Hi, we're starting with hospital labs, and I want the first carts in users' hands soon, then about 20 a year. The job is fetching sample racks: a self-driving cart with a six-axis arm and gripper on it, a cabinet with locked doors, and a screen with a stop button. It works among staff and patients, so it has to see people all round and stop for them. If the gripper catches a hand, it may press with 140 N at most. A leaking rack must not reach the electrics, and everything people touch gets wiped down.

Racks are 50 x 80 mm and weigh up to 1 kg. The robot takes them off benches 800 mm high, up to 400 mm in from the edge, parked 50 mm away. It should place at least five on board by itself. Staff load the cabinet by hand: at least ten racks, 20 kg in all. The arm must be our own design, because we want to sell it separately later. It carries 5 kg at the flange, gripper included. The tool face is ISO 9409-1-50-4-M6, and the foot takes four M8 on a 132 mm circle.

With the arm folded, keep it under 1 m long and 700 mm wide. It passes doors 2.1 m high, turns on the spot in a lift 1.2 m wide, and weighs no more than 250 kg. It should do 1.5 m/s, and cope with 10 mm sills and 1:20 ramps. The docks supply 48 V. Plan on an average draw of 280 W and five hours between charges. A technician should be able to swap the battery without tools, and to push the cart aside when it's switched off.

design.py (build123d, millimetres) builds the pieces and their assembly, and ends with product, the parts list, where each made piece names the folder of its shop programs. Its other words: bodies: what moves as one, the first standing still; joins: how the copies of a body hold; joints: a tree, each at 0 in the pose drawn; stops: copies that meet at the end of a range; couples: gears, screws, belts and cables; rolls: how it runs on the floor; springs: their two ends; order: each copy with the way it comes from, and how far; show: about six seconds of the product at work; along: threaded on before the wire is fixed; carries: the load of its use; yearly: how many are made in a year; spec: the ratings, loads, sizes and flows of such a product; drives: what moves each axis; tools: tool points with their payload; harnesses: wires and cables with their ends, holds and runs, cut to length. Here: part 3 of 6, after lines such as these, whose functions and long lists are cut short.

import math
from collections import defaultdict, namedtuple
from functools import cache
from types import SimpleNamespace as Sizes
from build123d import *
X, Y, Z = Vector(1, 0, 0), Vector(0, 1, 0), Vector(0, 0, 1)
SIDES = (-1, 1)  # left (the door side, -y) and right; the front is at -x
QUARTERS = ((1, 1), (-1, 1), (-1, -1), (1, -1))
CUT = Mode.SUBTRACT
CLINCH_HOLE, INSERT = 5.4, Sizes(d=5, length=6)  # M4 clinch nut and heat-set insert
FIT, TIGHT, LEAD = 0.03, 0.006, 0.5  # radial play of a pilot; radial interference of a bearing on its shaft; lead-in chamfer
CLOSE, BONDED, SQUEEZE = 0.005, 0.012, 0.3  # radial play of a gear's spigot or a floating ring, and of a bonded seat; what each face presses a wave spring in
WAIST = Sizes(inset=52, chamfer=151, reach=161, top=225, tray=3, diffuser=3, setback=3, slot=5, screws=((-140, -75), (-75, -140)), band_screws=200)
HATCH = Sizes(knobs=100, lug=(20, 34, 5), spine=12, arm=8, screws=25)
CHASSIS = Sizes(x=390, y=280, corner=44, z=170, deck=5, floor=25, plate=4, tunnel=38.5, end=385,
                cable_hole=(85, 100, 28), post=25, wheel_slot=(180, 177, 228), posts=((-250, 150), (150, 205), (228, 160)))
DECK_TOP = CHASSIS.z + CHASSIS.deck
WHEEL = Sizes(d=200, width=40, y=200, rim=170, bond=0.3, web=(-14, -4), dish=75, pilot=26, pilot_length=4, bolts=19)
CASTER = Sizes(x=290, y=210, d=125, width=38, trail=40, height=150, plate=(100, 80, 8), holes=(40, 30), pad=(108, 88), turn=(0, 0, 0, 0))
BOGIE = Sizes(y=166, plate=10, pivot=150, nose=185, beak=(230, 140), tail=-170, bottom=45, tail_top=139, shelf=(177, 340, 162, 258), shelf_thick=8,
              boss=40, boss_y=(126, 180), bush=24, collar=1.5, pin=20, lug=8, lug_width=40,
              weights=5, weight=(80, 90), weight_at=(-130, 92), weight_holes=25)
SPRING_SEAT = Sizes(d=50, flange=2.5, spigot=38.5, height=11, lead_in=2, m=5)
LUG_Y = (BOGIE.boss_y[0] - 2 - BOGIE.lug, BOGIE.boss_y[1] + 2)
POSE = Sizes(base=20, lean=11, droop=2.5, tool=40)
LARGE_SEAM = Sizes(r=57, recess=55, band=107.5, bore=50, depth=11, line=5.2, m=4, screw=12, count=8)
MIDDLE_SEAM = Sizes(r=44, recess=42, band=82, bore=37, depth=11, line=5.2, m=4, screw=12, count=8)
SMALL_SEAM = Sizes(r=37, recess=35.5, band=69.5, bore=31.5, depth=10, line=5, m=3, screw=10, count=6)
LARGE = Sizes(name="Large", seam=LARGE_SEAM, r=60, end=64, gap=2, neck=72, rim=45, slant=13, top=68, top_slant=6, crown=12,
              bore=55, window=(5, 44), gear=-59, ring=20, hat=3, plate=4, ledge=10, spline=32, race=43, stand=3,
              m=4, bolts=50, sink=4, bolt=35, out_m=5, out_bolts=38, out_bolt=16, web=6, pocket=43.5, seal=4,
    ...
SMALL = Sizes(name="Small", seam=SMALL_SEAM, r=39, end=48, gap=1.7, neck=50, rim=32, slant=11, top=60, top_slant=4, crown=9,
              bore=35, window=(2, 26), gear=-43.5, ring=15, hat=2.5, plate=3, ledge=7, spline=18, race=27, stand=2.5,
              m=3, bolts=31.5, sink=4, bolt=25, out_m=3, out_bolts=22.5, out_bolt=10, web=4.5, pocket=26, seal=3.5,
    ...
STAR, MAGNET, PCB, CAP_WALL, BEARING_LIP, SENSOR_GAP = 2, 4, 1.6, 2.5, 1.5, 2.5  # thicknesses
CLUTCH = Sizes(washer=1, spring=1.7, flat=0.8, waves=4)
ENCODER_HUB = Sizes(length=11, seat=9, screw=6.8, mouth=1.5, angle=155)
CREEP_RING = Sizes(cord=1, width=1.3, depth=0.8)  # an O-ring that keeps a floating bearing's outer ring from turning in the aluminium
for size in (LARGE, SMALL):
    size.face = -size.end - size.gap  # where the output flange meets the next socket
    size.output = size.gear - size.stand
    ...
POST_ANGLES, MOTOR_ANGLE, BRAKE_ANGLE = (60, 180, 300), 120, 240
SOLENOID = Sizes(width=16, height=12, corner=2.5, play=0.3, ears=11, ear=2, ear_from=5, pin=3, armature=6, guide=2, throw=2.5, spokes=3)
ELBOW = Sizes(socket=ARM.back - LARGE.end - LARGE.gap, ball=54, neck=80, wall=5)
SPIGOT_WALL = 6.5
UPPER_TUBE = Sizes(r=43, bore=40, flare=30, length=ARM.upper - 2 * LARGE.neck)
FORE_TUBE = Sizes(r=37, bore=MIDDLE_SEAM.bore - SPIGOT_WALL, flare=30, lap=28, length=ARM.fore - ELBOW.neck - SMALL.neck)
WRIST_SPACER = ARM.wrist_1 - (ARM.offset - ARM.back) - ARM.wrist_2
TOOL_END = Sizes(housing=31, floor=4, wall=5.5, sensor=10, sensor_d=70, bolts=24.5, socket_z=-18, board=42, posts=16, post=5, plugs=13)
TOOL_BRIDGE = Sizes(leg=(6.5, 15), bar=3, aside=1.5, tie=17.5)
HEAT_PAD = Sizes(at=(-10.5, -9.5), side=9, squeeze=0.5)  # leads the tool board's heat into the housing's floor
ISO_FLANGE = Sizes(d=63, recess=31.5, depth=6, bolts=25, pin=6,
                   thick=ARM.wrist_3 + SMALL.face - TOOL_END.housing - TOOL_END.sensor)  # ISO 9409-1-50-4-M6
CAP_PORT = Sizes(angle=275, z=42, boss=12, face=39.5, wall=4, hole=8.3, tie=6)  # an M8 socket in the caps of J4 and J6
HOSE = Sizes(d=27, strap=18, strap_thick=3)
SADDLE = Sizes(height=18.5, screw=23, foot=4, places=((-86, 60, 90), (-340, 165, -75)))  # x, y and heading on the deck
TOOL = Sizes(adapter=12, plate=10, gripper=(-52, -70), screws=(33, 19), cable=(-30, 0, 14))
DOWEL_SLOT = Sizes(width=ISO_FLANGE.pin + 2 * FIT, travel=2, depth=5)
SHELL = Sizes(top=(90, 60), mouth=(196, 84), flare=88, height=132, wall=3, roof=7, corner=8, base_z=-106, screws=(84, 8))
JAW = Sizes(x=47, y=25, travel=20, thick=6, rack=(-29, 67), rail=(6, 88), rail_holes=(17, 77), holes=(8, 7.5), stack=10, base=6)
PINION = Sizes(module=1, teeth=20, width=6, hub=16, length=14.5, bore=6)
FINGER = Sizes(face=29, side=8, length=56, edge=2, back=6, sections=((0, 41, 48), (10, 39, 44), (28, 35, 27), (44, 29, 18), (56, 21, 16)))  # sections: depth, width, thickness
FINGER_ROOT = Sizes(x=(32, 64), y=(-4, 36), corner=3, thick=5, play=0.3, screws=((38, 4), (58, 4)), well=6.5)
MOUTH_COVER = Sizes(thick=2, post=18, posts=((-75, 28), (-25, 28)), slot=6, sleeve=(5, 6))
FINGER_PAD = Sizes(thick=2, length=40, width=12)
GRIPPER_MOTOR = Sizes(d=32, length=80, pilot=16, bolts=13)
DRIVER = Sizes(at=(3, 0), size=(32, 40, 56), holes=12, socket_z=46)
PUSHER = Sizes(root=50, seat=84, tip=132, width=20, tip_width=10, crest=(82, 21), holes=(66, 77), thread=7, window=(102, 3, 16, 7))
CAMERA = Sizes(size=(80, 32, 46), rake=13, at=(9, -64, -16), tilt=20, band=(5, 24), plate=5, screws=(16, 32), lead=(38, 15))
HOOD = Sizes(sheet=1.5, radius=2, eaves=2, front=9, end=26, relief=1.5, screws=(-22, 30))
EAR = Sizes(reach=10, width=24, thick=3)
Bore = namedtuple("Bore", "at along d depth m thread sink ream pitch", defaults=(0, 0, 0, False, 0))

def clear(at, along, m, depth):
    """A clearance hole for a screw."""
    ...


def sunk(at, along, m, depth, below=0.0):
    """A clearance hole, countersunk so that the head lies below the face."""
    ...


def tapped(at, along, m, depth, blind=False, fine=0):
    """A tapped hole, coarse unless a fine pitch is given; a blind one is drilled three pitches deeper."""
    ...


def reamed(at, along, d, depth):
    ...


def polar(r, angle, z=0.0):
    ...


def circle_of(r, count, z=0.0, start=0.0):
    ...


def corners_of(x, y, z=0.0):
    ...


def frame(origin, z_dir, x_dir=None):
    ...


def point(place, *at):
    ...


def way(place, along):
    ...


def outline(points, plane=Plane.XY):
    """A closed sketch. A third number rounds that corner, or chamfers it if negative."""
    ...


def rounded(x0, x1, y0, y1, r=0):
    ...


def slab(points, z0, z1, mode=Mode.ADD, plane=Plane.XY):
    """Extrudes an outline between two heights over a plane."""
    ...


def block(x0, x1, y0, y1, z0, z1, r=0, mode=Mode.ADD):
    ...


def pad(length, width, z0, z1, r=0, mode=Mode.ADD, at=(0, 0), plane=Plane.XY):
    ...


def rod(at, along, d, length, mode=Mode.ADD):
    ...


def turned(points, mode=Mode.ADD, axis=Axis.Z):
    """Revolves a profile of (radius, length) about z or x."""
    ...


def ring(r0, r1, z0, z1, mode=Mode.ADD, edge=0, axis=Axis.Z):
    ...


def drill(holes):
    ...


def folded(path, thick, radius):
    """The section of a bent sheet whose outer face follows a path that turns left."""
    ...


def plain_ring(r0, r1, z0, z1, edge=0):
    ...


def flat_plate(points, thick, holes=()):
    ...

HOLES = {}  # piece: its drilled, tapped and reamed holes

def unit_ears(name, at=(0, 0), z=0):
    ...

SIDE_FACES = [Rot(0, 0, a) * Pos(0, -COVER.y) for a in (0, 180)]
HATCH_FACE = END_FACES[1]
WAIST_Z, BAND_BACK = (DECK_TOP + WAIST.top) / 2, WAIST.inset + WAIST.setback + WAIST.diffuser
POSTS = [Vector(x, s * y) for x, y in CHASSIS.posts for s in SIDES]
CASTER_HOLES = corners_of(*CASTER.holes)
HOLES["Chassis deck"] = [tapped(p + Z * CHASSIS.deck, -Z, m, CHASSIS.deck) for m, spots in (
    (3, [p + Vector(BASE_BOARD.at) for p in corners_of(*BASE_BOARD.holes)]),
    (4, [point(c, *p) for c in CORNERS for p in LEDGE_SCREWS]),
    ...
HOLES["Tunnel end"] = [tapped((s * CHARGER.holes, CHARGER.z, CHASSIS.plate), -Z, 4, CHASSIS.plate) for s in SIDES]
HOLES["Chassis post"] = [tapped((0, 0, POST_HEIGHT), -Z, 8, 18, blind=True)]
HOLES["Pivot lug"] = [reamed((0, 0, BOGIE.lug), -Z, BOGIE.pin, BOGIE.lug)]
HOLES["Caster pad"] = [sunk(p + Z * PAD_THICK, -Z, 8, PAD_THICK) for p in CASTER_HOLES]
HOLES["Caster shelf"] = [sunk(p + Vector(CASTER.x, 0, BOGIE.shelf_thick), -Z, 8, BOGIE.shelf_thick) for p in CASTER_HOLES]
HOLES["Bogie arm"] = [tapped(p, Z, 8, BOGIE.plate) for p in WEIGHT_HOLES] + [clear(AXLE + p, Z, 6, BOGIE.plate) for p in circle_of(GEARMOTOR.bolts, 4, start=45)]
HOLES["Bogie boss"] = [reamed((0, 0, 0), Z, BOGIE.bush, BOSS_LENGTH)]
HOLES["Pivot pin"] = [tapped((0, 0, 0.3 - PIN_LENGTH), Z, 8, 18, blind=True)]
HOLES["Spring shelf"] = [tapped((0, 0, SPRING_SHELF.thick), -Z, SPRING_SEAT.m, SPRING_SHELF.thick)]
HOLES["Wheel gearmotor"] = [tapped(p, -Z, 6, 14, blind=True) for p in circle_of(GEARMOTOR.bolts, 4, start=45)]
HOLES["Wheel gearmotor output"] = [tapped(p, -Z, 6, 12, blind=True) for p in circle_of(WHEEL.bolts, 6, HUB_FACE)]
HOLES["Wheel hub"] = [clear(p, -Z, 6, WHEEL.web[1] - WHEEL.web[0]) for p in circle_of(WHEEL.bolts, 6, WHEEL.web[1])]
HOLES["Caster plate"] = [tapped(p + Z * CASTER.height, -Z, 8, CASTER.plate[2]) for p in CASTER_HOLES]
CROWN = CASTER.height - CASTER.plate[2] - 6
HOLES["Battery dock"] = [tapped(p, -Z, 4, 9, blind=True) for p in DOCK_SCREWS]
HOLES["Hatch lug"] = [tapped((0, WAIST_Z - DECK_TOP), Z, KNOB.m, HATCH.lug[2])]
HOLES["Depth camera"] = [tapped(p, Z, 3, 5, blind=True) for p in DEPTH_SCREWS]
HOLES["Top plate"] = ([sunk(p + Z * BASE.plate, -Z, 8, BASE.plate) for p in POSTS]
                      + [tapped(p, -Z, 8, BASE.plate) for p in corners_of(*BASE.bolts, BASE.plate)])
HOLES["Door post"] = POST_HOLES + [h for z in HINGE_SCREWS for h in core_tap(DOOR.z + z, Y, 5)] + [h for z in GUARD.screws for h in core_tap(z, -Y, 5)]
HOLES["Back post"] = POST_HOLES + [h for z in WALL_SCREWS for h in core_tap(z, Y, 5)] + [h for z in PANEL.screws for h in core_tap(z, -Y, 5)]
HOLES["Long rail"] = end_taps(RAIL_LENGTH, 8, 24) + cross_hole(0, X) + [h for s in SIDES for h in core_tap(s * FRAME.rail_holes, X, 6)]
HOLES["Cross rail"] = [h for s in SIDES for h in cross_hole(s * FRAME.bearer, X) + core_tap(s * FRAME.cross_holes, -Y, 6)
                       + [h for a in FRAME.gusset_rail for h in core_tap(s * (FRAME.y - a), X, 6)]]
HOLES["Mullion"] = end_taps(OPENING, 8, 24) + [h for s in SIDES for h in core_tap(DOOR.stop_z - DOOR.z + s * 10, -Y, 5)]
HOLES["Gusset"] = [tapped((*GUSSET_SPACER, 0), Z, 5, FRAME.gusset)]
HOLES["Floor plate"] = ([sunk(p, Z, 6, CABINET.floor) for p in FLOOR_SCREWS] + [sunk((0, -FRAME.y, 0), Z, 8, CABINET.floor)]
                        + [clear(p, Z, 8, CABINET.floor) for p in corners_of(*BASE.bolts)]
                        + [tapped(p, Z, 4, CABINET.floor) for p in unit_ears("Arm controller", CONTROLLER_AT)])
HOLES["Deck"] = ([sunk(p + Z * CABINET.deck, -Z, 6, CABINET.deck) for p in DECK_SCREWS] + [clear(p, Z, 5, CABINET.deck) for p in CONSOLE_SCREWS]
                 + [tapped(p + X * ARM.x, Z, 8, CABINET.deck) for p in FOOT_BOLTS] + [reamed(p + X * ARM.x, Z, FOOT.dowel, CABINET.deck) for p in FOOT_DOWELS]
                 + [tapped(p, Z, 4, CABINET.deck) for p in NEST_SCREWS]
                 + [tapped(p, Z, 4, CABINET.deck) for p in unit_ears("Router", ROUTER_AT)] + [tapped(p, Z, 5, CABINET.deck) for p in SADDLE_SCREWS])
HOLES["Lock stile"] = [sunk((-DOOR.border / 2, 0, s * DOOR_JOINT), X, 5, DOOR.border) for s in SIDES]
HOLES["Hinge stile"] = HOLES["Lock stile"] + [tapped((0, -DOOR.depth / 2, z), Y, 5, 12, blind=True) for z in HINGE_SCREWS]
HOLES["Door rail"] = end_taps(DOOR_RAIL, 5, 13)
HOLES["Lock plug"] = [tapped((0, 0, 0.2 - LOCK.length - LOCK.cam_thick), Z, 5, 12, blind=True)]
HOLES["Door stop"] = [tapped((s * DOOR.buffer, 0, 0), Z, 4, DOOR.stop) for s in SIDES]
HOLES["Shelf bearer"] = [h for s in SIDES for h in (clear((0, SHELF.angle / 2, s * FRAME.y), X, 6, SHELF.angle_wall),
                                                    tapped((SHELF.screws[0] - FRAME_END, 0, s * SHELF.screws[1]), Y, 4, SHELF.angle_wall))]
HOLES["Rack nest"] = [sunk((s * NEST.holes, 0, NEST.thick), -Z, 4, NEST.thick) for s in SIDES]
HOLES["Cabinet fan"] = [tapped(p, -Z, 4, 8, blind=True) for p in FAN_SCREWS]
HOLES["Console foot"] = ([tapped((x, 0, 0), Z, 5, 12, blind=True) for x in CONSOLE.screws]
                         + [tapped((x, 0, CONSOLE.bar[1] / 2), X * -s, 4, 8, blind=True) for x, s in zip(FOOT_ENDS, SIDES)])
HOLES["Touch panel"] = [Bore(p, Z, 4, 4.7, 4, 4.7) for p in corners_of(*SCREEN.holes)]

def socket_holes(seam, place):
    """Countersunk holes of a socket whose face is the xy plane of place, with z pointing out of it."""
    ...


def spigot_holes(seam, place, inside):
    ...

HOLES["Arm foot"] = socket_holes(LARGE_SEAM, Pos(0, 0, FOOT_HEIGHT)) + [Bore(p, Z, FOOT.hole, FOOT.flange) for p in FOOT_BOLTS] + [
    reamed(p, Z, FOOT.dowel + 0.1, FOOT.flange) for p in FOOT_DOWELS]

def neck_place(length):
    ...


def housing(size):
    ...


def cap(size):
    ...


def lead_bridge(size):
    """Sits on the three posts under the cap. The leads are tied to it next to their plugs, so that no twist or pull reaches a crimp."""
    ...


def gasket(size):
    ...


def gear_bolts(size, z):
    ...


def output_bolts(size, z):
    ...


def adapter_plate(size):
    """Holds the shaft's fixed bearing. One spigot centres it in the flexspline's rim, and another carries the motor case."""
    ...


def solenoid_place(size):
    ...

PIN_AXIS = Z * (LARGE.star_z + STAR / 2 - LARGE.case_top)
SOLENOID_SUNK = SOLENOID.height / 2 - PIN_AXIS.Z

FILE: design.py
def solenoid_pocket(size):
    """Open toward the case's rim."""
    half = SOLENOID.width / 2 + SOLENOID.play
    return rounded(-size.coil / 2 - SOLENOID.play, size.coil / 2, -half, half, SOLENOID.corner + SOLENOID.play)


def motor_case(size, grooved=True):
    """The shaft's second bearing floats in it, under a wave spring."""
    outside, under_lip = size.bearing[1], size.case_top - BEARING_LIP
    bottom, lip, seat, shoulder, rim = size.seat - size.plate, outside / 2 - 2, outside / 2 + CLOSE, size.stator_z[1], size.bore - 0.2
    with BuildPart() as part:
        turned([(size.stator, bottom, -0.3), (rim, bottom, -0.3), (rim, size.seat, -LEAD), (size.case, size.seat), (size.case, size.case_top, -LEAD),
                (lip, size.case_top), (lip, under_lip), (seat, under_lip), (seat, size.rear, -0.3),
                (size.stator - 1.5, size.rear), (size.stator - 1.5, shoulder), (size.stator, shoulder)])
        if grooved:
            ring(lip, outside / 2 + CREEP_RING.depth, *[size.creep_z + s * CREEP_RING.width / 2 for s in SIDES], mode=CUT)
            slab(solenoid_pocket(size), -SOLENOID_SUNK, 0, CUT, Plane(solenoid_place(size)))
        drill(HOLES[f"{size.name} motor case"])
    return part.part


def wave_spring(r0, r1, thick, room):
    """At its free height, which is more than the room that it stands in."""
    rise, steps = room + 2 * SQUEEZE - thick, 8
    with BuildPart() as wave:
        for k in range(steps + 1):
            with BuildSketch(Plane.XZ.rotated((0, 0, 360 * k / (steps * CLUTCH.waves)))):
                with Locations(((r0 + r1) / 2, (room - rise * math.cos(2 * math.pi * k / steps)) / 2)):
                    Rectangle(r1 - r0, thick)
        loft()
    with BuildPart() as part:
        with PolarLocations(0, CLUTCH.waves):
            add(wave.part)
    return part.part


def bearing_spring(size):
    return wave_spring(size.bearing[1] / 2 - 2, size.bearing[1] / 2 - 0.2, size.bearing_spring, BEARING_LIP)


def creep_ring(size):
    with BuildPart() as part:
        Torus((size.bearing[1] + CREEP_RING.depth) / 2, CREEP_RING.cord / 2)
    return part.part


def ball_bearing(size):
    bore, outside, width = size.bearing
    return plain_ring(bore / 2, size.inner_ring / 2, 0, width), plain_ring(size.inner_ring / 2 + 0.2, outside / 2, 0, width, -0.3)


def stator(size):
    return plain_ring(size.rotor + 0.5, size.stator - FIT, *size.stator_z, -LEAD)


def collar(size):
    return size.bearing[0] / 2 + 1.25


def rotor(size):
    return plain_ring(collar(size) + FIT, size.rotor, size.stator_z[0] + size.end_turns, size.stator_z[1] - size.end_turns)


def star_seat(size):
    return size.bearing[0] / 2 - 0.5


def shaft_profile(size, stock=0):
    """stock: what the lathe leaves on the bearings' seats."""
    seat, star, bush = size.bearing[0] / 2 + TIGHT + stock, star_seat(size) - FIT, size.tube / 2 + 1
    low, front, top = size.gear + 1.5, size.front + size.bearing[2], size.shaft_top
    return [(size.hollow, low), (seat, low, -LEAD - stock), (seat, front), (collar(size), front, -0.3), (collar(size), size.rear, -0.3), (seat, size.rear),
            (seat, size.clutch_z), (star, size.clutch_z), (star, top, -0.3), (bush, top, -0.3), (bush, top - size.bush), (size.hollow, top - size.bush)]


def rotor_shaft(size):
    seat = star_seat(size)
    with BuildPart() as part:
        turned(shaft_profile(size))
        ring(size.groove / 2, seat, size.circlip_z - 0.1, size.circlip_z + size.circlip, CUT)  # DIN 471 groove
        for s in SIDES:  # flats that drive the clutch's washers
            pad(2, 2 * seat, size.clutch_z, size.shaft_top, mode=CUT, at=(s * (seat - CLUTCH.flat + 1), 0))
    return part.part


def clutch_washer(size):
    seat = star_seat(size) + 0.1
    with BuildPart() as part:
        with BuildSketch():
            Circle(size.washer)
            with BuildSketch(mode=CUT):
                Circle(seat)
                Rectangle(2 * (seat - CLUTCH.flat), 2 * size.washer, mode=Mode.INTERSECT)
        extrude(amount=CLUTCH.washer)
    return part.part


def clutch_spring(size):
    return wave_spring(star_seat(size) + 0.3, size.washer, size.clutch_spring, CLUTCH.spring)


def circlip(size):
    r = size.groove / 2
    with BuildPart() as part:
        with BuildSketch():
            with Locations((0, -0.6)):
                Circle(r + 2)
            with Locations((0, r + 1)):
                RectangleRounded(9, 5, 1.5)
                Rectangle(1.5, 8, mode=CUT)
            Circle(r, mode=CUT)
            with Locations([(s * 2.6, r + 1.6) for s in SIDES]):
                Circle(0.85, mode=CUT)
        extrude(amount=size.circlip)
    return part.part


def brake_star(size):
    root = size.star - 3.5
    with BuildPart() as part:
        with BuildSketch():
            Circle(root)
            with PolarLocations(root, SOLENOID.spokes):
                RectangleRounded(7, 4, 0.5)
        extrude(amount=STAR)
        drill(HOLES[f"{size.name} brake star"])
    return part.part


def solenoid_ears(size, z=0):
    return [Vector(SOLENOID.ear_from - size.coil / 2, s * SOLENOID.ears, z) for s in SIDES]


def pole_face(size):
    return PIN_AXIS + X * (SOLENOID.guide - size.coil / 2 + SOLENOID.throw + size.armature)


def brake_solenoid(size):
    """Lies in a pocket of the motor case, which brings its axis down to the star."""
    with BuildPart() as part:
        pad(size.coil, SOLENOID.width, -SOLENOID_SUNK, SOLENOID.height - SOLENOID_SUNK, SOLENOID.corner)
        pad(6, 2 * SOLENOID.ears + 6, 0, SOLENOID.ear, 2, at=(solenoid_ears(size)[0].X, 0))
        rod(pole_face(size), -X, SOLENOID.armature + 2 * FIT, size.armature + SOLENOID.throw, CUT)
        rod(pole_face(size), -X, SOLENOID.pin + 2 * FIT, size.coil, CUT)
        drill([clear(p, Z, 2.5, SOLENOID.ear) for p in solenoid_ears(size)])
    return part.part


def brake_pin(size):
    """Drawn back by the live coil once the motor has eased the spoke off it; without power the solenoid's own spring throws it between the star's spokes."""
    with BuildPart() as part:
        rod(pole_face(size), -X, SOLENOID.armature, size.armature)
        rod(PIN_AXIS, -X, SOLENOID.pin, size.solenoid - size.star - 0.4)
    return part.part


def motor_encoder_ring(size):
    return plain_ring(star_seat(size), size.magnet, size.circlip_z + size.circlip, size.shaft_top)


def tube_bush(size):
    """Pressed into the shaft's end, it centres the cable tube just under the output encoder."""
    return plain_ring(size.tube / 2 + 0.02, size.tube / 2 + 1.015, size.shaft_top - size.bush, size.shaft_top, -0.3)


def encoder_hub(size):
    """Stops on the cable tube's end, guides the wires over its round mouth, and comes off with its magnet ring to free the board."""
    seat, top, collar_r = size.journal / 2 + 0.015, ENCODER_HUB.length, size.magnet - 2.5
    with BuildPart() as part:
        turned([(seat, 0, -0.3), (size.hub - BONDED, 0, -0.3), (size.hub - BONDED, MAGNET), (collar_r, MAGNET), (collar_r, top, 1),
                (size.tube / 2 - 1, top, ENCODER_HUB.mouth), (size.tube / 2 - 1, ENCODER_HUB.seat), (seat, ENCODER_HUB.seat)])
        drill(HOLES[f"{size.name} encoder hub"])
    return part.part


def output_encoder_ring(size):
    """Tells which of its 101 turns the motor is in, for which 1.7 degrees will do; the motor's ring gives the fine angle."""
    return plain_ring(size.hub, size.magnet - 1.5, 0, MAGNET)


def cable_tube(size):
    """Ground from end to end: one face is its seat in the flange, its journal and the encoder hub's seat."""
    return plain_ring(size.tube / 2 - 1, size.journal / 2, size.output - size.web + 1, size.hub_z + ENCODER_HUB.seat)


def output_flange(size, name, spacer=0.0):
    """Screwed to the gear's output ring; its spigot goes into the next socket."""
    seam, face, hub, under = size.seam, size.face - spacer, size.seam.bore, size.output - size.web
    rim = [(seam.recess - 0.5, face), (seam.recess - 0.5, -size.end - 0.5)]
    if spacer:
        rim[1:] = [(seam.recess - 0.5, face + size.gap), (size.r, face + size.gap, -0.3), (size.r, -size.end - 0.7, -0.3)]
    with BuildPart() as part:
        turned([(size.journal / 2 + BONDED, under + 1), (size.tube / 2 - 1, under + 1), (size.tube / 2 - 1, under, -LEAD),
                (size.pocket, under), (size.pocket, face - seam.depth), (hub - FIT, face - seam.depth, -LEAD), (hub - FIT, face), *rim,
                (hub, rim[-1][1]), (hub, size.gear - 0.5, -LEAD), (size.race, size.gear - 0.5, -0.3), (size.race, size.output), (size.journal / 2 + BONDED, size.output, -0.3)])
        drill(HOLES[name])
    return part.part


def lip_seal(size):
    """Drawn at its free sizes: 0.3 over the barrel's bore, with the lip 0.5 under the flange."""
    hub, low, rim = size.seam.bore, -size.end, size.bore + 0.15
    with BuildPart() as part:
        turned([(hub + 1, low), (rim, low), (rim, low + size.seal), (size.bore - 1, low + size.seal), (size.bore - 1, low + 1),
                (hub + 1.6, low + 1), (hub + 0.8, low + size.seal - 0.5), (hub - 0.25, low + size.seal - 1)])
    return part.part


def drive_board(size):
    """Round, with three flats that let the bus, motor and brake wires pass."""
    with BuildPart() as part:
        with BuildSketch():
            Circle(size.board)
            Circle(size.board_hole, mode=CUT)
            with PolarLocations(size.flat + 10, 3):
                Rectangle(20, 2 * size.board, mode=CUT)
            with Locations([polar(size.posts, angle) for angle in POST_ANGLES]):
                Circle(1.6, mode=CUT)
        extrude(amount=PCB)
    return part.part


def flange_holes(size, spacer=0.0):
    return (spigot_holes(size.seam, Pos(0, 0, size.face - spacer), size.pocket)
            + [clear(p, -Z, size.out_m, size.web) for p in output_bolts(size, size.output)])


for size in (LARGE, SMALL):
    wall = size.case_top - (size.rear if size is LARGE else size.stator_z[1])
    HOLES[f"{size.name} housing"] = socket_holes(size.seam, neck_place(size.neck)) + [tapped(p, Z, size.m, size.ledge + 0.5) for p in gear_bolts(size, size.seat)]
    HOLES[f"{size.name} circular spline"] = [tapped(p, Z, size.out_m, size.out_bolt - size.web + 2, blind=True) for p in output_bolts(size, size.output)]
    HOLES[f"{size.name} adapter plate"] = [clear(p, -Z, size.m, size.plate) for p in gear_bolts(size, size.adapter + size.plate)]
    HOLES[f"{size.name} motor case"] = (
        [clear(p, Z, size.m, size.plate) for p in gear_bolts(size, size.seat - size.plate)]
        + [tapped(polar(size.posts, angle, size.case_top), -Z, 3, wall) for angle in POST_ANGLES]
        + [tapped(point(solenoid_place(size), p), -Z, 2.5, wall) for p in solenoid_ears(size)]
        + [Bore(polar(size.lead, MOTOR_ANGLE, size.case_top), -Z, 6, wall)])
    HOLES[f"{size.name} brake star"] = [reamed((0, 0, STAR), -Z, 2 * star_seat(size), STAR)]
    HOLES[f"{size.name} encoder hub"] = [tapped((size.magnet - 2.5, 0, ENCODER_HUB.screw), -X, 3, size.magnet - 2.5 - size.journal / 2)]
    HOLES[f"{size.name} output flange"] = flange_holes(size)
HOLES["Wrist flange"] = flange_holes(SMALL, WRIST_SPACER)


def make_large_housing():
    return housing(LARGE)


def make_small_housing():
    return housing(SMALL)


def make_large_cap():
    return cap(LARGE)


def make_small_cap():
    return cap(SMALL)


PORT_PLACE = frame(polar(CAP_PORT.face, CAP_PORT.angle, CAP_PORT.z), polar(1, CAP_PORT.angle), Z)


def make_socket_cap():
    """A small cap with a flat seat for the camera line's socket."""
    with BuildPart() as part:
        add(cap(SMALL))
        rod(PORT_PLACE.position, way(PORT_PLACE, -Z), CAP_PORT.boss, CAP_PORT.wall)
        rod(PORT_PLACE.position, way(PORT_PLACE, -Z), CAP_PORT.hole, CAP_PORT.wall, CUT)
    return part.part


def make_large_gasket():
    return gasket(LARGE)


def make_small_gasket():
    return gasket(SMALL)


def make_large_adapter_plate():
    return adapter_plate(LARGE)


def make_small_adapter_plate():
    return adapter_plate(SMALL)


def make_large_motor_case():
    return motor_case(LARGE)


def make_small_motor_case():
    return motor_case(SMALL)


def make_large_rotor_shaft():
    return rotor_shaft(LARGE)


def make_small_rotor_shaft():
    return rotor_shaft(SMALL)


def make_large_brake_star():
    return brake_star(LARGE)


def make_small_brake_star():
    return brake_star(SMALL)


def make_large_clutch_washer():
    return clutch_washer(LARGE)


def make_small_clutch_washer():
    return clutch_washer(SMALL)


def make_large_encoder_hub():
    return encoder_hub(LARGE)


def make_small_encoder_hub():
    return encoder_hub(SMALL)


def make_large_cable_tube():
    return cable_tube(LARGE)


def make_small_cable_tube():
    return cable_tube(SMALL)


def make_large_lead_bridge():
    return lead_bridge(LARGE)


def make_small_lead_bridge():
    return lead_bridge(SMALL)


def make_large_drive_board():
    return drive_board(LARGE)


def make_small_drive_board():
    return drive_board(SMALL)


def make_large_output_flange():
    return output_flange(LARGE, "Large output flange")


def make_small_output_flange():
    return output_flange(SMALL, "Small output flange")


def make_wrist_flange():
    return output_flange(SMALL, "Wrist flange", WRIST_SPACER)


# The elbow casting has its origin on both axes, z toward the elbow joint and x along the forearm.
HOLES["Elbow casting"] = socket_holes(LARGE_SEAM, Pos(0, 0, ELBOW.socket)) + socket_holes(MIDDLE_SEAM, neck_place(ELBOW.neck))
ELBOW_LEGS = ((LARGE_SEAM, ELBOW.socket, Axis.Z), (MIDDLE_SEAM, ELBOW.neck, Axis.X))


def elbow_body(inside):
    """A dome and two tapered legs: the casting's skin, or the room in it."""
    ball = ELBOW.ball - ELBOW.wall * inside
    (big, socket, _), (small, neck, _) = ELBOW_LEGS
    ends = [seam.bore - 1.5 if inside else seam.r for seam in (big, small)]
    with BuildPart() as part:
        with BuildSketch(Plane.XZ.rotated((0, 0, 180))):
            with BuildLine():
                CenterArc((0, 0), ball, -90, 90)
                Polyline((ball, 0), (big.r - ELBOW.wall * inside, socket - big.depth - 9), (ends[0], socket - big.depth - 3), (ends[0], socket), (0, socket), (0, -ball))
            make_face()
        revolve(axis=Axis.Z)
        turned([(0, 0), (ball - 1.5, 0), (small.r + 0.5 - ELBOW.wall * inside, neck - small.depth - 9), (ends[1], neck - small.depth - 3), (ends[1], neck), (0, neck)], axis=Axis.X)
    return part.part


def make_elbow_casting():
    with BuildPart() as part:
        add(elbow_body(inside=False))
        add(elbow_body(inside=True), mode=CUT)
        for seam, face, axis in ELBOW_LEGS:
            ring(seam.recess, seam.r + 1, face - seam.depth, face, CUT, axis=axis)
            turned([(0, face - seam.depth - 0.5), (seam.bore, face - seam.depth - 0.5), (seam.bore, face - LEAD), (seam.bore + LEAD, face), (0, face)], CUT, axis)
        drill(HOLES["Elbow casting"])
    return part.part


def tube_ends(tube):
    """The sockets at the two ends of a link tube."""
    return Location(), frame((0, 0, tube.length), -Z, X)


def flared_end(tube, seam, face, s):
    """From the tube's bore round its spigot to its waist; s is the way into the tube."""
    mouth = seam.bore - SPIGOT_WALL
    lead_in = [(tube.bore, face + s * 20), (mouth, face + s * 4)] if mouth > tube.bore else []
    return [*lead_in, (mouth, face - s * seam.depth), (seam.bore - FIT, face - s * seam.depth, -LEAD), (seam.bore - FIT, face), (seam.recess - 0.5, face),
            (seam.recess - 0.5, face + s * 1.2), (seam.r, face + s * 1.2), (seam.r, face + s * 5, 6), (tube.r, face + s * tube.flare, 16)]


HOLES["Upper arm tube"] = [h for place in tube_ends(UPPER_TUBE) for h in spigot_holes(LARGE_SEAM, place, LARGE_SEAM.bore - SPIGOT_WALL)]
HOLES["Forearm tube"] = spigot_holes(MIDDLE_SEAM, Location(), MIDDLE_SEAM.bore - SPIGOT_WALL)
HOLES["Forearm plug"] = spigot_holes(SMALL_SEAM, Location(), SMALL.pocket)


def make_upper_arm_tube():
    with BuildPart() as part:
        turned(flared_end(UPPER_TUBE, LARGE_SEAM, 0, 1) + flared_end(UPPER_TUBE, LARGE_SEAM, UPPER_TUBE.length, -1)[::-1])
        drill(HOLES["Upper arm tube"])
    return part.part


def make_forearm_tube():
    end, step = FORE_TUBE.length, SMALL_SEAM.recess - 0.5
    with BuildPart() as part:
        turned(flared_end(FORE_TUBE, MIDDLE_SEAM, 0, 1) + [(FORE_TUBE.r, end - 1.2), (step, end - 1.2), (step, end), (FORE_TUBE.bore, end, -LEAD)])
        drill(HOLES["Forearm tube"])
    return part.part


def make_forearm_plug():
    """Bonded into the forearm tube; it is the spigot for the first wrist joint."""
    seam, lap = SMALL_SEAM, FORE_TUBE.bore - 0.1
    with BuildPart() as part:
        turned([(SMALL.pocket, -seam.depth), (seam.bore - FIT, -seam.depth, -LEAD), (seam.bore - FIT, 0), (lap, 0), (lap, FORE_TUBE.lap, -LEAD), (SMALL.pocket, FORE_TUBE.lap)])
        drill(HOLES["Forearm plug"])
    return part.part


# The tool housing has its origin on its socket's face.
TOOL_FLOOR = TOOL_END.floor - TOOL_END.housing
SENSOR_BOLTS = circle_of(TOOL_END.bolts, 4, start=22.5)
TOOL_POSTS = circle_of(TOOL_END.posts, 2, TOOL_FLOOR, 90)
SENSOR_LEAD = polar(24, 180)
HOLES["Tool housing"] = (socket_holes(SMALL_SEAM, Location()) + [clear(p.rotate(Axis.Z, 45) - Z * TOOL_END.housing, Z, 4, TOOL_END.floor) for p in SENSOR_BOLTS]
                         + [tapped(p - Z * TOOL_END.floor, Z, 3, TOOL_END.floor) for p in TOOL_POSTS]
                         + [Bore(SENSOR_LEAD - Z * TOOL_END.housing, Z, 6, TOOL_END.floor), tapped((SMALL_SEAM.r, 0, TOOL_END.socket_z), -X, 8, TOOL_END.wall, fine=1)])


def make_tool_housing():
    seam, low = SMALL_SEAM, -TOOL_END.housing
    with BuildPart() as part:
        turned([(6, low), (seam.r, low, -1), (seam.r, -seam.depth), (seam.recess, -seam.depth), (seam.recess, 0), (seam.bore, 0, -LEAD), (seam.bore, TOOL_FLOOR, 1), (6, TOOL_FLOOR)])
        drill(HOLES["Tool housing"])
    return part.part


def make_tool_board():
    with BuildPart() as part:
        with BuildSketch():
            Circle(TOOL_END.board / 2)
            with Locations([(p.X, p.Y) for p in TOOL_POSTS]):
                Circle(1.6, mode=CUT)
        extrude(amount=PCB)
    return part.part


def make_tool_lead_bridge():
    """Stands on the tool board, under its screws; the lead through the last joint is tied to it just over its plug."""
    (d, height), bar, aside = TOOL_BRIDGE.leg, TOOL_BRIDGE.bar, TOOL_BRIDGE.aside
    with BuildPart() as part:
        block(aside, aside + bar, d / 2 - TOOL_END.posts, TOOL_END.posts - d / 2, height, TOOL_BRIDGE.tie + bar / 2)
        for s in SIDES:
            rod((0, s * TOOL_END.posts, 0), Z, d, height)
            block(aside, aside + bar, *sorted((s * (TOOL_END.posts - d - 2), s * TOOL_END.posts)), height - bar - 1, height)
        drill([clear((0, s * TOOL_END.posts, 0), Z, 3, height) for s in SIDES])
    return part.part


def make_thermal_pad():
    return flat_plate(rounded(-HEAT_PAD.side / 2, HEAT_PAD.side / 2, -HEAT_PAD.side / 2, HEAT_PAD.side / 2), TOOL_END.post + HEAT_PAD.squeeze)


def make_panel_socket():
    """M8 socket, IEC 61076-2-104, with an M8 x 1 mounting thread."""
    with BuildPart() as part:
        turned([(0, -6), (4, -6), (4, 0), (5.5, 0), (5.5, 8, -LEAD), (3.5, 8), (3.5, 1), (0, 1)])
    return part.part


HOLES["Force sensor"] = [tapped(p, Z, 4, TOOL_END.sensor) for p in SENSOR_BOLTS + [p.rotate(Axis.Z, 45) for p in SENSOR_BOLTS]]


def make_force_sensor():
    with BuildPart() as part:
        ring(0, TOOL_END.sensor_d / 2, 0, TOOL_END.sensor, edge=-LEAD)
        drill(HOLES["Force sensor"])
    return part.part


FLANGE_BOLTS, FLANGE_PIN = circle_of(ISO_FLANGE.bolts, 4, start=45), polar(ISO_FLANGE.bolts, 90)
HOLES["Tool flange"] = ([tapped(p, Z, 6, ISO_FLANGE.thick) for p in FLANGE_BOLTS] + [sunk(p, Z, 4, ISO_FLANGE.thick, 0.2) for p in SENSOR_BOLTS]
                        + [reamed(FLANGE_PIN, Z, ISO_FLANGE.pin, ISO_FLANGE.thick)])


def make_tool_flange():
    with BuildPart() as part:
        turned([(ISO_FLANGE.recess / 2, 0, -LEAD), (ISO_FLANGE.d / 2, 0, -LEAD), (ISO_FLANGE.d / 2, ISO_FLANGE.thick, -0.3), (10, ISO_FLANGE.thick),
                (10, ISO_FLANGE.depth), (ISO_FLANGE.recess / 2, ISO_FLANGE.depth)])
        drill(HOLES["Tool flange"])
    return part.part


def clip_ring(clip):
    return Pos(clip.stand, 0, 0) * Rot(-clip.swivel, 0, 0)


def make_hose_clip(clip):
    """Stands on a link at x = 0, with a slot for its strap, a post and a latched ring for the hose."""
    half, outer = HOSE.strap / 2 + 3, HOSE.d / 2 + 3.5
    with BuildPart() as head:
        ring(0, outer, -HOSE.strap / 2, HOSE.strap / 2, edge=1)
        block(0, outer + 12, -5, 5, -5, 5, 2)
    with BuildPart() as part:
        block(0, 8, -9, 9, -half, half)
        rod((8, 0, 0), X, 14, clip.stand - 8)
        add(head.part.moved(clip_ring(clip)))
        rod(point(clip_ring(clip), 0, 0, -half), way(clip_ring(clip), Z), HOSE.d, 2 * half, CUT)
        block(0, HOSE.strap_thick, -9, 9, -HOSE.strap / 2, HOSE.strap / 2, mode=CUT)
    return part.part


def make_hose_saddle():
    with BuildPart() as part:
        block(-8, 8, -10, SADDLE.screw + 7, 0, SADDLE.foot, 3)
        rod((-8, 0, SADDLE.height), X, HOSE.d + 6, 16)
        rod((-8, 0, SADDLE.height), X, HOSE.d, 16, CUT)
        drill([clear((0, SADDLE.screw, 0), Z, 5, SADDLE.foot)])
    return part.part


def make_strap(tube):
    return plain_ring(tube.r, tube.r + HOSE.strap_thick, -HOSE.strap / 2, HOSE.strap / 2)


# ================================================================ Tool

PLATE_UNDER = -TOOL.adapter - TOOL.plate
GRIPPER = Vector(*TOOL.gripper)
HOLES["Tool adapter"] = [clear(p, -Z, 6, TOOL.adapter) for p in FLANGE_BOLTS]


def make_tool_adapter():
    spigot = ISO_FLANGE.recess / 2 - FIT
    with BuildPart() as part:
        turned([(10, -TOOL.adapter), (ISO_FLANGE.d / 2, -TOOL.adapter, -LEAD), (ISO_FLANGE.d / 2, 0, -LEAD), (spigot, 0), (spigot, 4, -LEAD), (10, 4)])
        with BuildSketch(Pos(FLANGE_PIN)):  # the spigot centres the tool, so the dowel has a radial slot
            SlotCenterToCenter(DOWEL_SLOT.travel, DOWEL_SLOT.width, rotation=90)
        extrude(amount=-DOWEL_SLOT.depth, mode=CUT)
        drill(HOLES["Tool adapter"])
    return part.part


DRIVER_SCREWS = [GRIPPER + Vector(DRIVER.at) + Y * (s * DRIVER.holes) for s in SIDES]
HOLES["Tool plate"] = ([sunk(p, Z, 6, TOOL.plate) for p in FLANGE_BOLTS] + [clear(GRIPPER + p, Z, 4, TOOL.plate) for p in corners_of(*TOOL.screws)]
                       + [sunk(p, Z, 3, TOOL.plate) for p in DRIVER_SCREWS] + [clear((x, 0, 0), Z, 4, TOOL.plate) for x in PUSHER.holes])


def make_tool_plate():
    (gx, gy), (length, width), half = TOOL.gripper, SHELL.top, PUSHER.width / 2
    with BuildPart() as part:
        slab([(gx - length / 2, gy - width / 2, 8), (gx + length / 2, gy - width / 2, 8), (gx + length / 2, -45, 8), (26, -27, 8), (38, -half, 8), (PUSHER.seat, -half, 4),
              (PUSHER.seat, half, 4), (38, half, 8), (22, 33, 10), (-26, 33, 10), (-45, gy + width / 2, 8), (gx - length / 2, gy + width / 2, 8)], 0, TOOL.plate)
        rod(GRIPPER + Vector(TOOL.cable[:2]), Z, TOOL.cable[2], TOOL.plate, CUT)
        drill(HOLES["Tool plate"])
    return part.part


def shell_body(inset):
    sections = [(SHELL.top, 0), (SHELL.mouth, -SHELL.flare), (SHELL.mouth, -SHELL.height)]
    with BuildPart() as part:
        for (length, width), z in sections:
            with BuildSketch(Plane.XY.offset(z)):
                RectangleRounded(length - 2 * inset, width - 2 * inset, SHELL.corner - inset)
        loft(ruled=True)
    return part.part


def make_gripper_shell():
    with BuildPart() as part:
        add(shell_body(0))
        with BuildPart(mode=CUT):
            add(shell_body(SHELL.wall))
            split(bisect_by=Plane.XY.offset(-SHELL.roof), keep=Keep.BOTTOM)
            for s in SIDES:  # bosses for the gripper's base
                pad(24, 28, SHELL.base_z, SHELL.base_z + 14, 3, CUT, (s * (SHELL.screws[0] + 5), 0))
        rod((*TOOL.cable[:2], 0), -Z, TOOL.cable[2], SHELL.roof, CUT)
        for p in corners_of(*TOOL.screws):
            rod(p, -Z, INSERT.d, SHELL.roof, CUT)
        for p in corners_of(*SHELL.screws, SHELL.base_z):
            rod(p, Z, INSERT.d, INSERT.length + 2, CUT)
    return part.part


MOTOR_SCREWS = circle_of(GRIPPER_MOTOR.bolts, 4, start=45)
COVER_POSTS = [Vector(p) * s for p in MOUTH_COVER.posts for s in SIDES]

HOLES["Gripper base"] = ([tapped((s * x, s * JAW.y, 0), Z, 3, JAW.base) for x in JAW.rail_holes for s in SIDES] + [sunk(p, Z, 3, JAW.base) for p in MOTOR_SCREWS]
                         + [clear(p, Z, 4, JAW.base) for p in corners_of(*SHELL.screws)] + [tapped(p, Z, 3, JAW.base) for p in COVER_POSTS])


def make_gripper_base():
    inset = SHELL.wall + 0.5
    with BuildPart() as part:
        pad(SHELL.mouth[0] - 2 * inset, SHELL.mouth[1] - 2 * inset, 0, JAW.base, SHELL.corner - SHELL.wall)
        rod((0, 0, 0), Z, GRIPPER_MOTOR.pilot + 0.4, JAW.base, CUT)
        drill(HOLES["Gripper base"])
    return part.part


HOLES["Gripper motor"] = [tapped(p, Z, 3, 6, blind=True) for p in MOTOR_SCREWS]
PINION_LOW = 0.6 - JAW.stack - JAW.thick  # from the underside of the gripper's base


def make_gripper_motor():
    r = GRIPPER_MOTOR.d / 2
    with BuildPart() as part:
        turned([(3.03, -2), (GRIPPER_MOTOR.pilot / 2, -2), (GRIPPER_MOTOR.pilot / 2, 0), (r, 0), (r, GRIPPER_MOTOR.length, -1), (0, GRIPPER_MOTOR.length), (0, 12), (3.03, 12)])
        drill(HOLES["Gripper motor"])
    return part.part


def make_gripper_motor_shaft():
    low = PINION_LOW - JAW.base
    with BuildPart() as part:
        ring(0, PINION.bore / 2 - 0.005, low, 12)
        block(2.5, 4, -3, 3, low, -JAW.base, mode=CUT)  # flat for the set screw
    return part.part


SET_SCREW_Z = PINION.length - 4.5
HOLES["Pinion"] = [tapped((PINION.hub / 2, 0, SET_SCREW_Z), -X, 5, (PINION.hub - PINION.bore) / 2 + 1.2)]


def make_pinion():
    pitch_r = PINION.module * PINION.teeth / 2
    base_r, root, tip = pitch_r * math.cos(math.radians(20)), pitch_r - 1.25 * PINION.module, pitch_r + PINION.module

    def half_tooth(r):
        roll = math.acos(base_r / max(r, base_r))
        return math.degrees((math.pi / 2 - 0.1) / PINION.teeth + math.tan(math.radians(20)) - math.radians(20) - math.tan(roll) + roll)

    with BuildPart() as part:
        with BuildSketch():
            with BuildLine():
                for k in range(PINION.teeth):
                    middle, step = 360 * k / PINION.teeth, 360 / PINION.teeth
                    for s in SIDES:
                        Line(*[polar(r, middle + s * half_tooth(r)) for r in (root, base_r)])
                        ThreePointArc(*[polar(r, middle + s * half_tooth(r)) for r in (base_r, pitch_r, tip)])
                    Line(*[polar(tip, middle + s * half_tooth(tip)) for s in SIDES])
                    Line(polar(root, middle + half_tooth(root)), polar(root, middle + step - half_tooth(root)))
            make_face()
        extrude(amount=PINION.width)
        turned([(0, PINION.width), (PINION.hub / 2, PINION.width), (PINION.hub / 2, PINION.length, -LEAD), (0, PINION.length)])
        rod((0, 0, 0), Z, PINION.bore, PINION.length, CUT)
        drill(HOLES["Pinion"])
    return part.part


def make_guide_rail():
    """Size 9 miniature profile rail, with an end stop at each end."""
    with BuildPart() as part:
        block(*JAW.rail, -4.5, 4.5, -6.5, 0)
        for x, s in zip(JAW.rail, (1, -1)):
            block(*sorted((x, x + s)), -3, 3, -9, -6.5)
        for x in JAW.rail_holes:
            rod((x, 0, -3), -Z, 6, 3.5, CUT)
        drill([clear((x, 0, 0), -Z, 3, 3) for x in JAW.rail_holes])
    return part.part


HOLES["Guide carriage"] = [Bore(p, Z, 3, 3.2, 3, 3.2) for p in corners_of(*JAW.holes, -JAW.stack)]


def make_guide_carriage():
    with BuildPart() as part:
        pad(40, 20, -JAW.stack, -2, 1)
        pad(40, 9.06, -6.53, 0, mode=CUT)
        drill(HOLES["Guide carriage"])
    return part.part


JAW_SCREWS = [p + Vector(JAW.x, JAW.y) for p in corners_of(*JAW.holes)]
RACK_LINE = PINION.module * PINION.teeth / 2
RACK_GAPS = range(-8, 9)
JAW_OUTLINE = [(JAW.rack[0], RACK_LINE - PINION.module), (JAW.rack[1], RACK_LINE - PINION.module), (JAW.rack[1], JAW.y + 12, 2), (JAW.x - 20, JAW.y + 12, 2),
               (JAW.x - 32, RACK_LINE + 9, 4), (JAW.rack[0], RACK_LINE + 9, 2)]
HOLES["Rack jaw"] = [clear(p, Z, 3, JAW.thick) for p in JAW_SCREWS]


def make_rack_jaw():
    m, lean = PINION.module, math.tan(math.radians(20))
    with BuildPart() as part:
        slab(JAW_OUTLINE, 0, JAW.thick)
        with BuildSketch():
            with Locations([(k * math.pi * m, RACK_LINE) for k in RACK_GAPS]):
                Polygon(*[(s * (math.pi / 4 - v * lean) * m, v * m) for s, v in ((1, -1), (1, 1.25), (-1, 1.25), (-1, -1))], align=None)
        extrude(amount=JAW.thick, mode=CUT)
        drill(HOLES["Rack jaw"])
    return part.part


def make_mouth_cover():
    """Shuts racks and pinion in. Only the fingers' sleeves pass it, in slots too narrow for a finger tip (ISO 13857)."""
    inset, t = SHELL.wall + 0.5, MOUTH_COVER.thick
    with BuildPart() as part:
        pad(SHELL.mouth[0] - 2 * inset, SHELL.mouth[1] - 2 * inset, 0, t, SHELL.corner - SHELL.wall)
        with BuildSketch():
            with Locations([(a * JAW.x, a * JAW.y + b * JAW.holes[1]) for a, b in QUARTERS]):
                SlotCenterToCenter(2 * (JAW.holes[0] + JAW.travel), MOUTH_COVER.slot)
        extrude(amount=t, mode=CUT)
        drill([clear(p, Z, 3, t) for p in COVER_POSTS])
    return part.part


def make_finger_sleeve():
    d, length = MOUTH_COVER.sleeve
    return plain_ring(1.6, d / 2, 0, length)


ROOT_SCREWS = [Vector(p) for p in FINGER_ROOT.screws]
HOLES["Finger root"] = [clear(p, Z, 3, FINGER_ROOT.thick) for p in JAW_SCREWS] + [sunk(p + Z * FINGER_ROOT.thick, -Z, 4, FINGER_ROOT.thick) for p in ROOT_SCREWS]


def make_finger_root():
    """Lies sunk in the finger, so that the jaw's screws clamp metal only."""
    return flat_plate(rounded(*FINGER_ROOT.x, *FINGER_ROOT.y, FINGER_ROOT.corner), FINGER_ROOT.thick, HOLES["Finger root"])


def make_finger():
    """Flat on its gripping face; it tapers from the jaw to a tip on the gripper's middle plane."""
    x0, y0, play = FINGER.face, -FINGER.side, FINGER_ROOT.play
    with BuildPart() as part:
        loft([outline([(x0, y0, FINGER.edge), (x0 + width, y0, FINGER.back), (x0 + width, y0 + thick, FINGER.back), (x0, y0 + thick, FINGER.edge)], Plane.XY.offset(-depth))
              for depth, width, thick in FINGER.sections])
        fillet(part.faces().sort_by(Axis.Z)[0].edges(), 1.5)
        block(*[v + s * play for span in (FINGER_ROOT.x, FINGER_ROOT.y) for v, s in zip(span, SIDES)], -FINGER_ROOT.thick, 0, FINGER_ROOT.corner + play, CUT)
        for p in JAW_SCREWS:
            rod(p, -Z, FINGER_ROOT.well, FINGER.length, CUT)
        for p in ROOT_SCREWS:
            rod(p, -Z, INSERT.d, FINGER_ROOT.thick + INSERT.length + 2, CUT)
    return part.part


def make_finger_pad():
    return flat_plate(rounded(0, FINGER_PAD.length, -FINGER_PAD.width / 2, FINGER_PAD.width / 2, 2), FINGER_PAD.thick)


def make_rack_pusher():
    # Lies on the tool plate's arm and reaches past its end
    x0, x1, edge, (crest, height), (x, z, length, slot) = PUSHER.root, PUSHER.tip, PUSHER.seat + 0.5, PUSHER.crest, PUSHER.window
    flank = [(x0, PUSHER.width / 2), (edge + 4, PUSHER.width / 2, 30), (x1, PUSHER.tip_width / 2)]
    with BuildPart() as part:
        slab([(x0, 0), (edge, 0), (edge, -TOOL.plate), (x1, -TOOL.plate), (x1, -6), (crest + 20, height - 6, 20), (crest, height + 1, 10), (x0 + 12, 10, 20), (x0, 3)],
             -PUSHER.width, PUSHER.width, plane=Plane.XZ)
        slab(flank + [(u, -v, *r) for u, v, *r in flank[::-1]], -TOOL.plate, 2 * height, Mode.INTERSECT)
        with BuildSketch(Plane.XZ):
            with Locations((x, z)):
                SlotOverall(length, slot, rotation=-25)
        extrude(amount=PUSHER.width, both=True, mode=CUT)
        for x in PUSHER.holes:
            rod((x, 0, 0), Z, INSERT.d, PUSHER.thread, CUT)
    return part.part


# The camera's bracket has its origin at the middle of the last joint, and -y toward the camera.
CAMERA_PLACE = Pos(CAMERA.at) * Rot(0, -CAMERA.tilt, 0)
CAMERA_BACK = CAMERA.at[1] + CAMERA.size[1] / 2
CAMERA_SCREWS = [Vector(x, CAMERA.size[1] / 2, 0) for x in CAMERA.screws]
CAMERA_TOP = Plane((0, 0, CAMERA.size[2] / 2 + HOOD.sheet), X, -Z)  # the hood's outer face
HOOD_SCREWS = [Vector(x, 0, CAMERA.size[2] / 2) for x in HOOD.screws]
CLAMP_Z = -SMALL.end + 0.5 + CAMERA.band[1] / 2
CLAMP_Y = SMALL.r + CAMERA.band[0] + 5
HOLES["Wrist camera"] = [tapped(p, -Y, 4, 8, blind=True) for p in CAMERA_SCREWS] + [tapped(p, -Z, 3, 5, blind=True) for p in HOOD_SCREWS]


def make_camera_bracket():
    """A slit band round the last joint's barrel; its saddle straddles the joint's neck, which sets its height and keeps it from turning."""
    wall, height = CAMERA.band
    low, high, neck = CLAMP_Z - height / 2, CLAMP_Z + height / 2, polar(1, 180 + POSE.base - POSE.tool)
    ear = [point(CAMERA_PLACE, CAMERA_SCREWS[-1] + Vector(8, 0, z)) for z in (-11, 9)]
    with BuildPart() as part:
        ring(0, SMALL.r + wall, low, high)
        block(-14, 18, CAMERA_BACK, 0, low, high)
        slab([(-14, low), (18, low), *[(p.X, p.Z, 4) for p in ear], (-14, high + 2)], -CAMERA_BACK - CAMERA.plate, -CAMERA_BACK, plane=Plane.XZ)
        block(-8, 8, 0, CLAMP_Y + 7, low, high, 2)
        turned([(0, low), (SMALL.r, low), (SMALL.r, high - LEAD), (SMALL.r + LEAD, high), (0, high)], CUT)
        rod((0, 0, 0), neck, 2 * SMALL_SEAM.r + 0.2, SMALL.neck, CUT)
        rod(neck * (SMALL.neck - SMALL_SEAM.depth - 0.5), neck, 2 * SMALL_SEAM.r + 2, SMALL_SEAM.depth, CUT)  # room for the seam's band
        block(-1, 1, 0, CLAMP_Y + 8, low, high, mode=CUT)  # slit
        rod((-8, CLAMP_Y, CLAMP_Z), X, INSERT.d, 7, CUT)
        drill([clear((8, CLAMP_Y, CLAMP_Z), -X, 4, 7), *[sunk(point(CAMERA_PLACE, p) + Y * CAMERA.plate, -Y, 4, CAMERA.plate) for p in CAMERA_SCREWS]])
    return part.part


def make_wrist_camera():
    x, y, z = (side / 2 for side in CAMERA.size)
    with BuildPart() as part:
        slab([(-x, -z), (x, -z), (x + CAMERA.rake, z), (-x, z)], -y, y, plane=Plane.XZ)
        fillet(part.edges(), 3)
        for lens in (-25, 0, 25):  # two lenses and the projector
            rod((lens, 0, -z), Z, 14, 1.5, CUT)
        drill(HOLES["Wrist camera"])
    return part.part


def make_camera_hood():
    """A bright guard over the camera, turned down along its front and its lower end."""
    t, bend = HOOD.sheet, HOOD.sheet + HOOD.radius
    (x, y, top), far = (side / 2 + t for side in CAMERA.size), CAMERA.size[0] / 2 + CAMERA.rake + HOOD.eaves
    near_x, near_y = bend + HOOD.relief - x, bend + HOOD.relief - y
    with BuildPart() as part:
        slab(folded([(y - t, top), (-y, top), (-y, top - HOOD.front)], t, HOOD.radius), near_x, far, plane=Plane.YZ)
        slab(folded([(0, top), (-x, top), (-x, top - HOOD.end)], t, HOOD.radius), t - y, -near_y, plane=Plane.XZ)
        for axis, drop in ((Axis.Y, HOOD.front), (Axis.X, HOOD.end)):
            fillet(part.edges().filter_by(axis).filter_by_position(Axis.Z, top - drop - 0.1, top - drop + 0.1), 2)
        drill([clear(p, Z, 3, t) for p in HOOD_SCREWS])
    return part.part


# ================================================================ Places, in the order of assembly

PLACES, BODIES, JOINS, JOINTS, STOPS, COUPLES, DRIVES = defaultdict(list), defaultdict(list), [], [], [], [], []
ORDER, SPRINGS = [], []
SCREW_NAMES = {"ISO4762": "Cap screw", "ISO7380": "Button screw", "ISO10642": "Countersunk screw", "ISO4026": "Set screw"}
# These sizes are set with thread lock: they hold wheels, bogies, casters, frame, gears, seams, jaws and lock cams, or seal the shelves and the deck.
LOCKED = {"ISO4762": "2.5x8 3x10 3x20 3x25 4x8 4x35 5x16 6x20 8x16 8x20 8x25 8x60", "ISO7380": "4x10 5x10 8x60",
          "ISO10642": "3x10 4x12 4x16 4x20 4x25 6x30 8x16 8x25 8x30", "ISO4026": "3x4 5x5"}
SCREWS = {}


class Group:
    """A sub-assembly that is built aside and then comes in from one direction."""
    open = [ORDER]

    def __init__(self, name, come, travel):
        self.name, self.step = name, {"put": ["@" + name], "from": tuple(come), "travel": travel}

    def __enter__(self):
        Group.open.append([])

    def __exit__(self, *_):
        steps = Group.open.pop()
        Group.open[-1] += [{"group": self.name, "steps": steps}, self.step]


def put_all(items, come, travel=60):
    """One step: (piece, place, body) for each copy; they come from one direction, given in the first one's frame."""
    names = []
    for piece, place, body in items:
        PLACES[piece].append(place)
        names.append(f"{piece}-{len(PLACES[piece])}")
        BODIES[body].append(names[-1])
    Group.open[-1].append({"put": names, "from": tuple(way(items[0][1], come)), "travel": travel})
    return names


def put(piece, place, body="base", come=Z, travel=60, **joins):
    name = put_all([(piece, place, body)], come, travel)[0]
    for kind, others in joins.items():
        JOINS.extend([name, other, kind] for other in ([others] if isinstance(others, str) else others))
    return name


def wrap(piece, place, body, how, **joins):
    """A band or strap that is stretched or wound on in its place."""
    name = put(piece, place, body, **joins)
    Group.open[-1][-1] = {"put": [name], "in_place": how}
    return name


def screws(standard, m, length, place, spots, out=Z, body="base", travel=None):
    piece = f"{SCREW_NAMES[standard]} M{m}x{length}" + ", thread lock" * (f"{m}x{length}" in LOCKED[standard].split())
    SCREWS[piece] = standard, m, length
    return put_all([(piece, place * frame(Vector(p), out), body) for p in spots], Z, travel or length + 4)


def by_way_of(*path):
    """The last step comes in by these straight moves, read from its place outward."""
    Group.open[-1][-1] = {"put": Group.open[-1][-1]["put"], "path": [tuple(move) for move in path]}


def clinch_nuts(sheet, place, spots, out=Z):
    for p in spots:
        put("Clinch nut", place * frame(Vector(p), out), travel=5, press=sheet)


def at_height(spots, z):
    return [Vector(*tuple(p)[:2], z) for p in spots]


def upright(x, *faces, z=0):
    """For a plate drawn in x and height that lies between two values of y."""
    return Pos(x, max(faces), z) * Rot(90, 0, 0)


def hinge(name, on, moves, place, axis=Z, **more):
    JOINTS.append({"name": name, "type": "hinge", "on": on, "moves": moves, "at": tuple(place.position), "axis": tuple(way(place, axis)), **more})


def fit_unit(name, at, z, screw=8, path=()):
    put(name, Pos(*at, z))
    if path:
        by_way_of(*path)
    screws("ISO4762", 4, screw, Location(), unit_ears(name, at, z + EAR.thick))


def fit_caster(name, x, y, turn, body):
    swivel = Pos(x, y) * Rot(0, 0, turn)
    axle = swivel * Pos(CASTER.trail, 0, CASTER.d / 2) * Rot(-90, 0, 0)
    put_all([("Caster plate", Pos(x, y), body), ("Caster fork", swivel, f"{name} fork"), ("Caster wheel", axle, f"{name} wheel")], -Z)
    hinge(f"{name} swivel", body, f"{name} fork", swivel * Pos(0, 0, CROWN))
    hinge(f"{name} wheel", f"{name} fork", f"{name} wheel", axle)
    ROLLING.append([f"{name} wheel", BODIES[f"{name} wheel"][0]])


def fit_spring_seat(place, body):
    """Returns the middle of the face that the spring bears on."""
    put("Spring seat", place, body)
    screws("ISO4762", SPRING_SEAT.m, 16, place, [Z * SPRING_SEAT.height], body=body)
    return point(place, Z * SPRING_SEAT.flange)


def bogie_stop(x, z):
    """The angle at which this corner of a bogie meets the chassis deck."""
    reach, rise = abs(x - BOGIE.pivot), z - WHEEL.d / 2
    return round(math.degrees(math.asin((CHASSIS.z - WHEEL.d / 2) / math.hypot(reach, rise)) - math.atan2(rise, reach)), 2)


ROLLING = []
HAND = {-1: "left", 1: "right"}


def build_chassis():
    deck = put("Chassis deck", Pos(0, 0, CHASSIS.z))
    walls = [put("Tunnel wall", upright(0, s * CHASSIS.tunnel, s * (CHASSIS.tunnel + CHASSIS.plate), z=CHASSIS.floor + CHASSIS.plate), come=-Y, weld=deck) for s in SIDES]
    floor = put("Tunnel floor", Pos(0, 0, CHASSIS.floor), come=-Z, weld=walls)
    put("Tunnel end", frame((-CHASSIS.end, 0, 0), X, Y), come=-Z, weld=[*walls, floor])
    for p in POSTS:
        put("Chassis post", Pos(p + Z * DECK_TOP), weld=deck)
    for s in SIDES:
        for y in LUG_Y:
            put("Pivot lug", upright(BOGIE.pivot, s * y, s * (y + BOGIE.lug), z=WHEEL.d / 2), come=-Y, weld=deck)
        put("Caster pad", Pos(-CASTER.x, s * CASTER.y, CASTER.height), come=-Z, weld=deck)
        put("Hatch lug", HATCH_FACE * upright(s * HATCH.knobs, BAND_BACK + HATCH.lug[2], z=DECK_TOP), come=Y, weld=deck)
        for face in SIDE_FACES:
            put("Hatch lug", face * upright(s * WAIST.band_screws, BAND_BACK + HATCH.lug[2], z=DECK_TOP), come=Y, weld=deck)
    for s, turn in zip(SIDES, CASTER.turn):
        fit_caster(f"front {HAND[s]} caster", -CASTER.x, s * CASTER.y, turn, "base")
        screws("ISO10642", 8, 30, Pos(-CASTER.x, s * CASTER.y, CHASSIS.z), CASTER_HOLES)
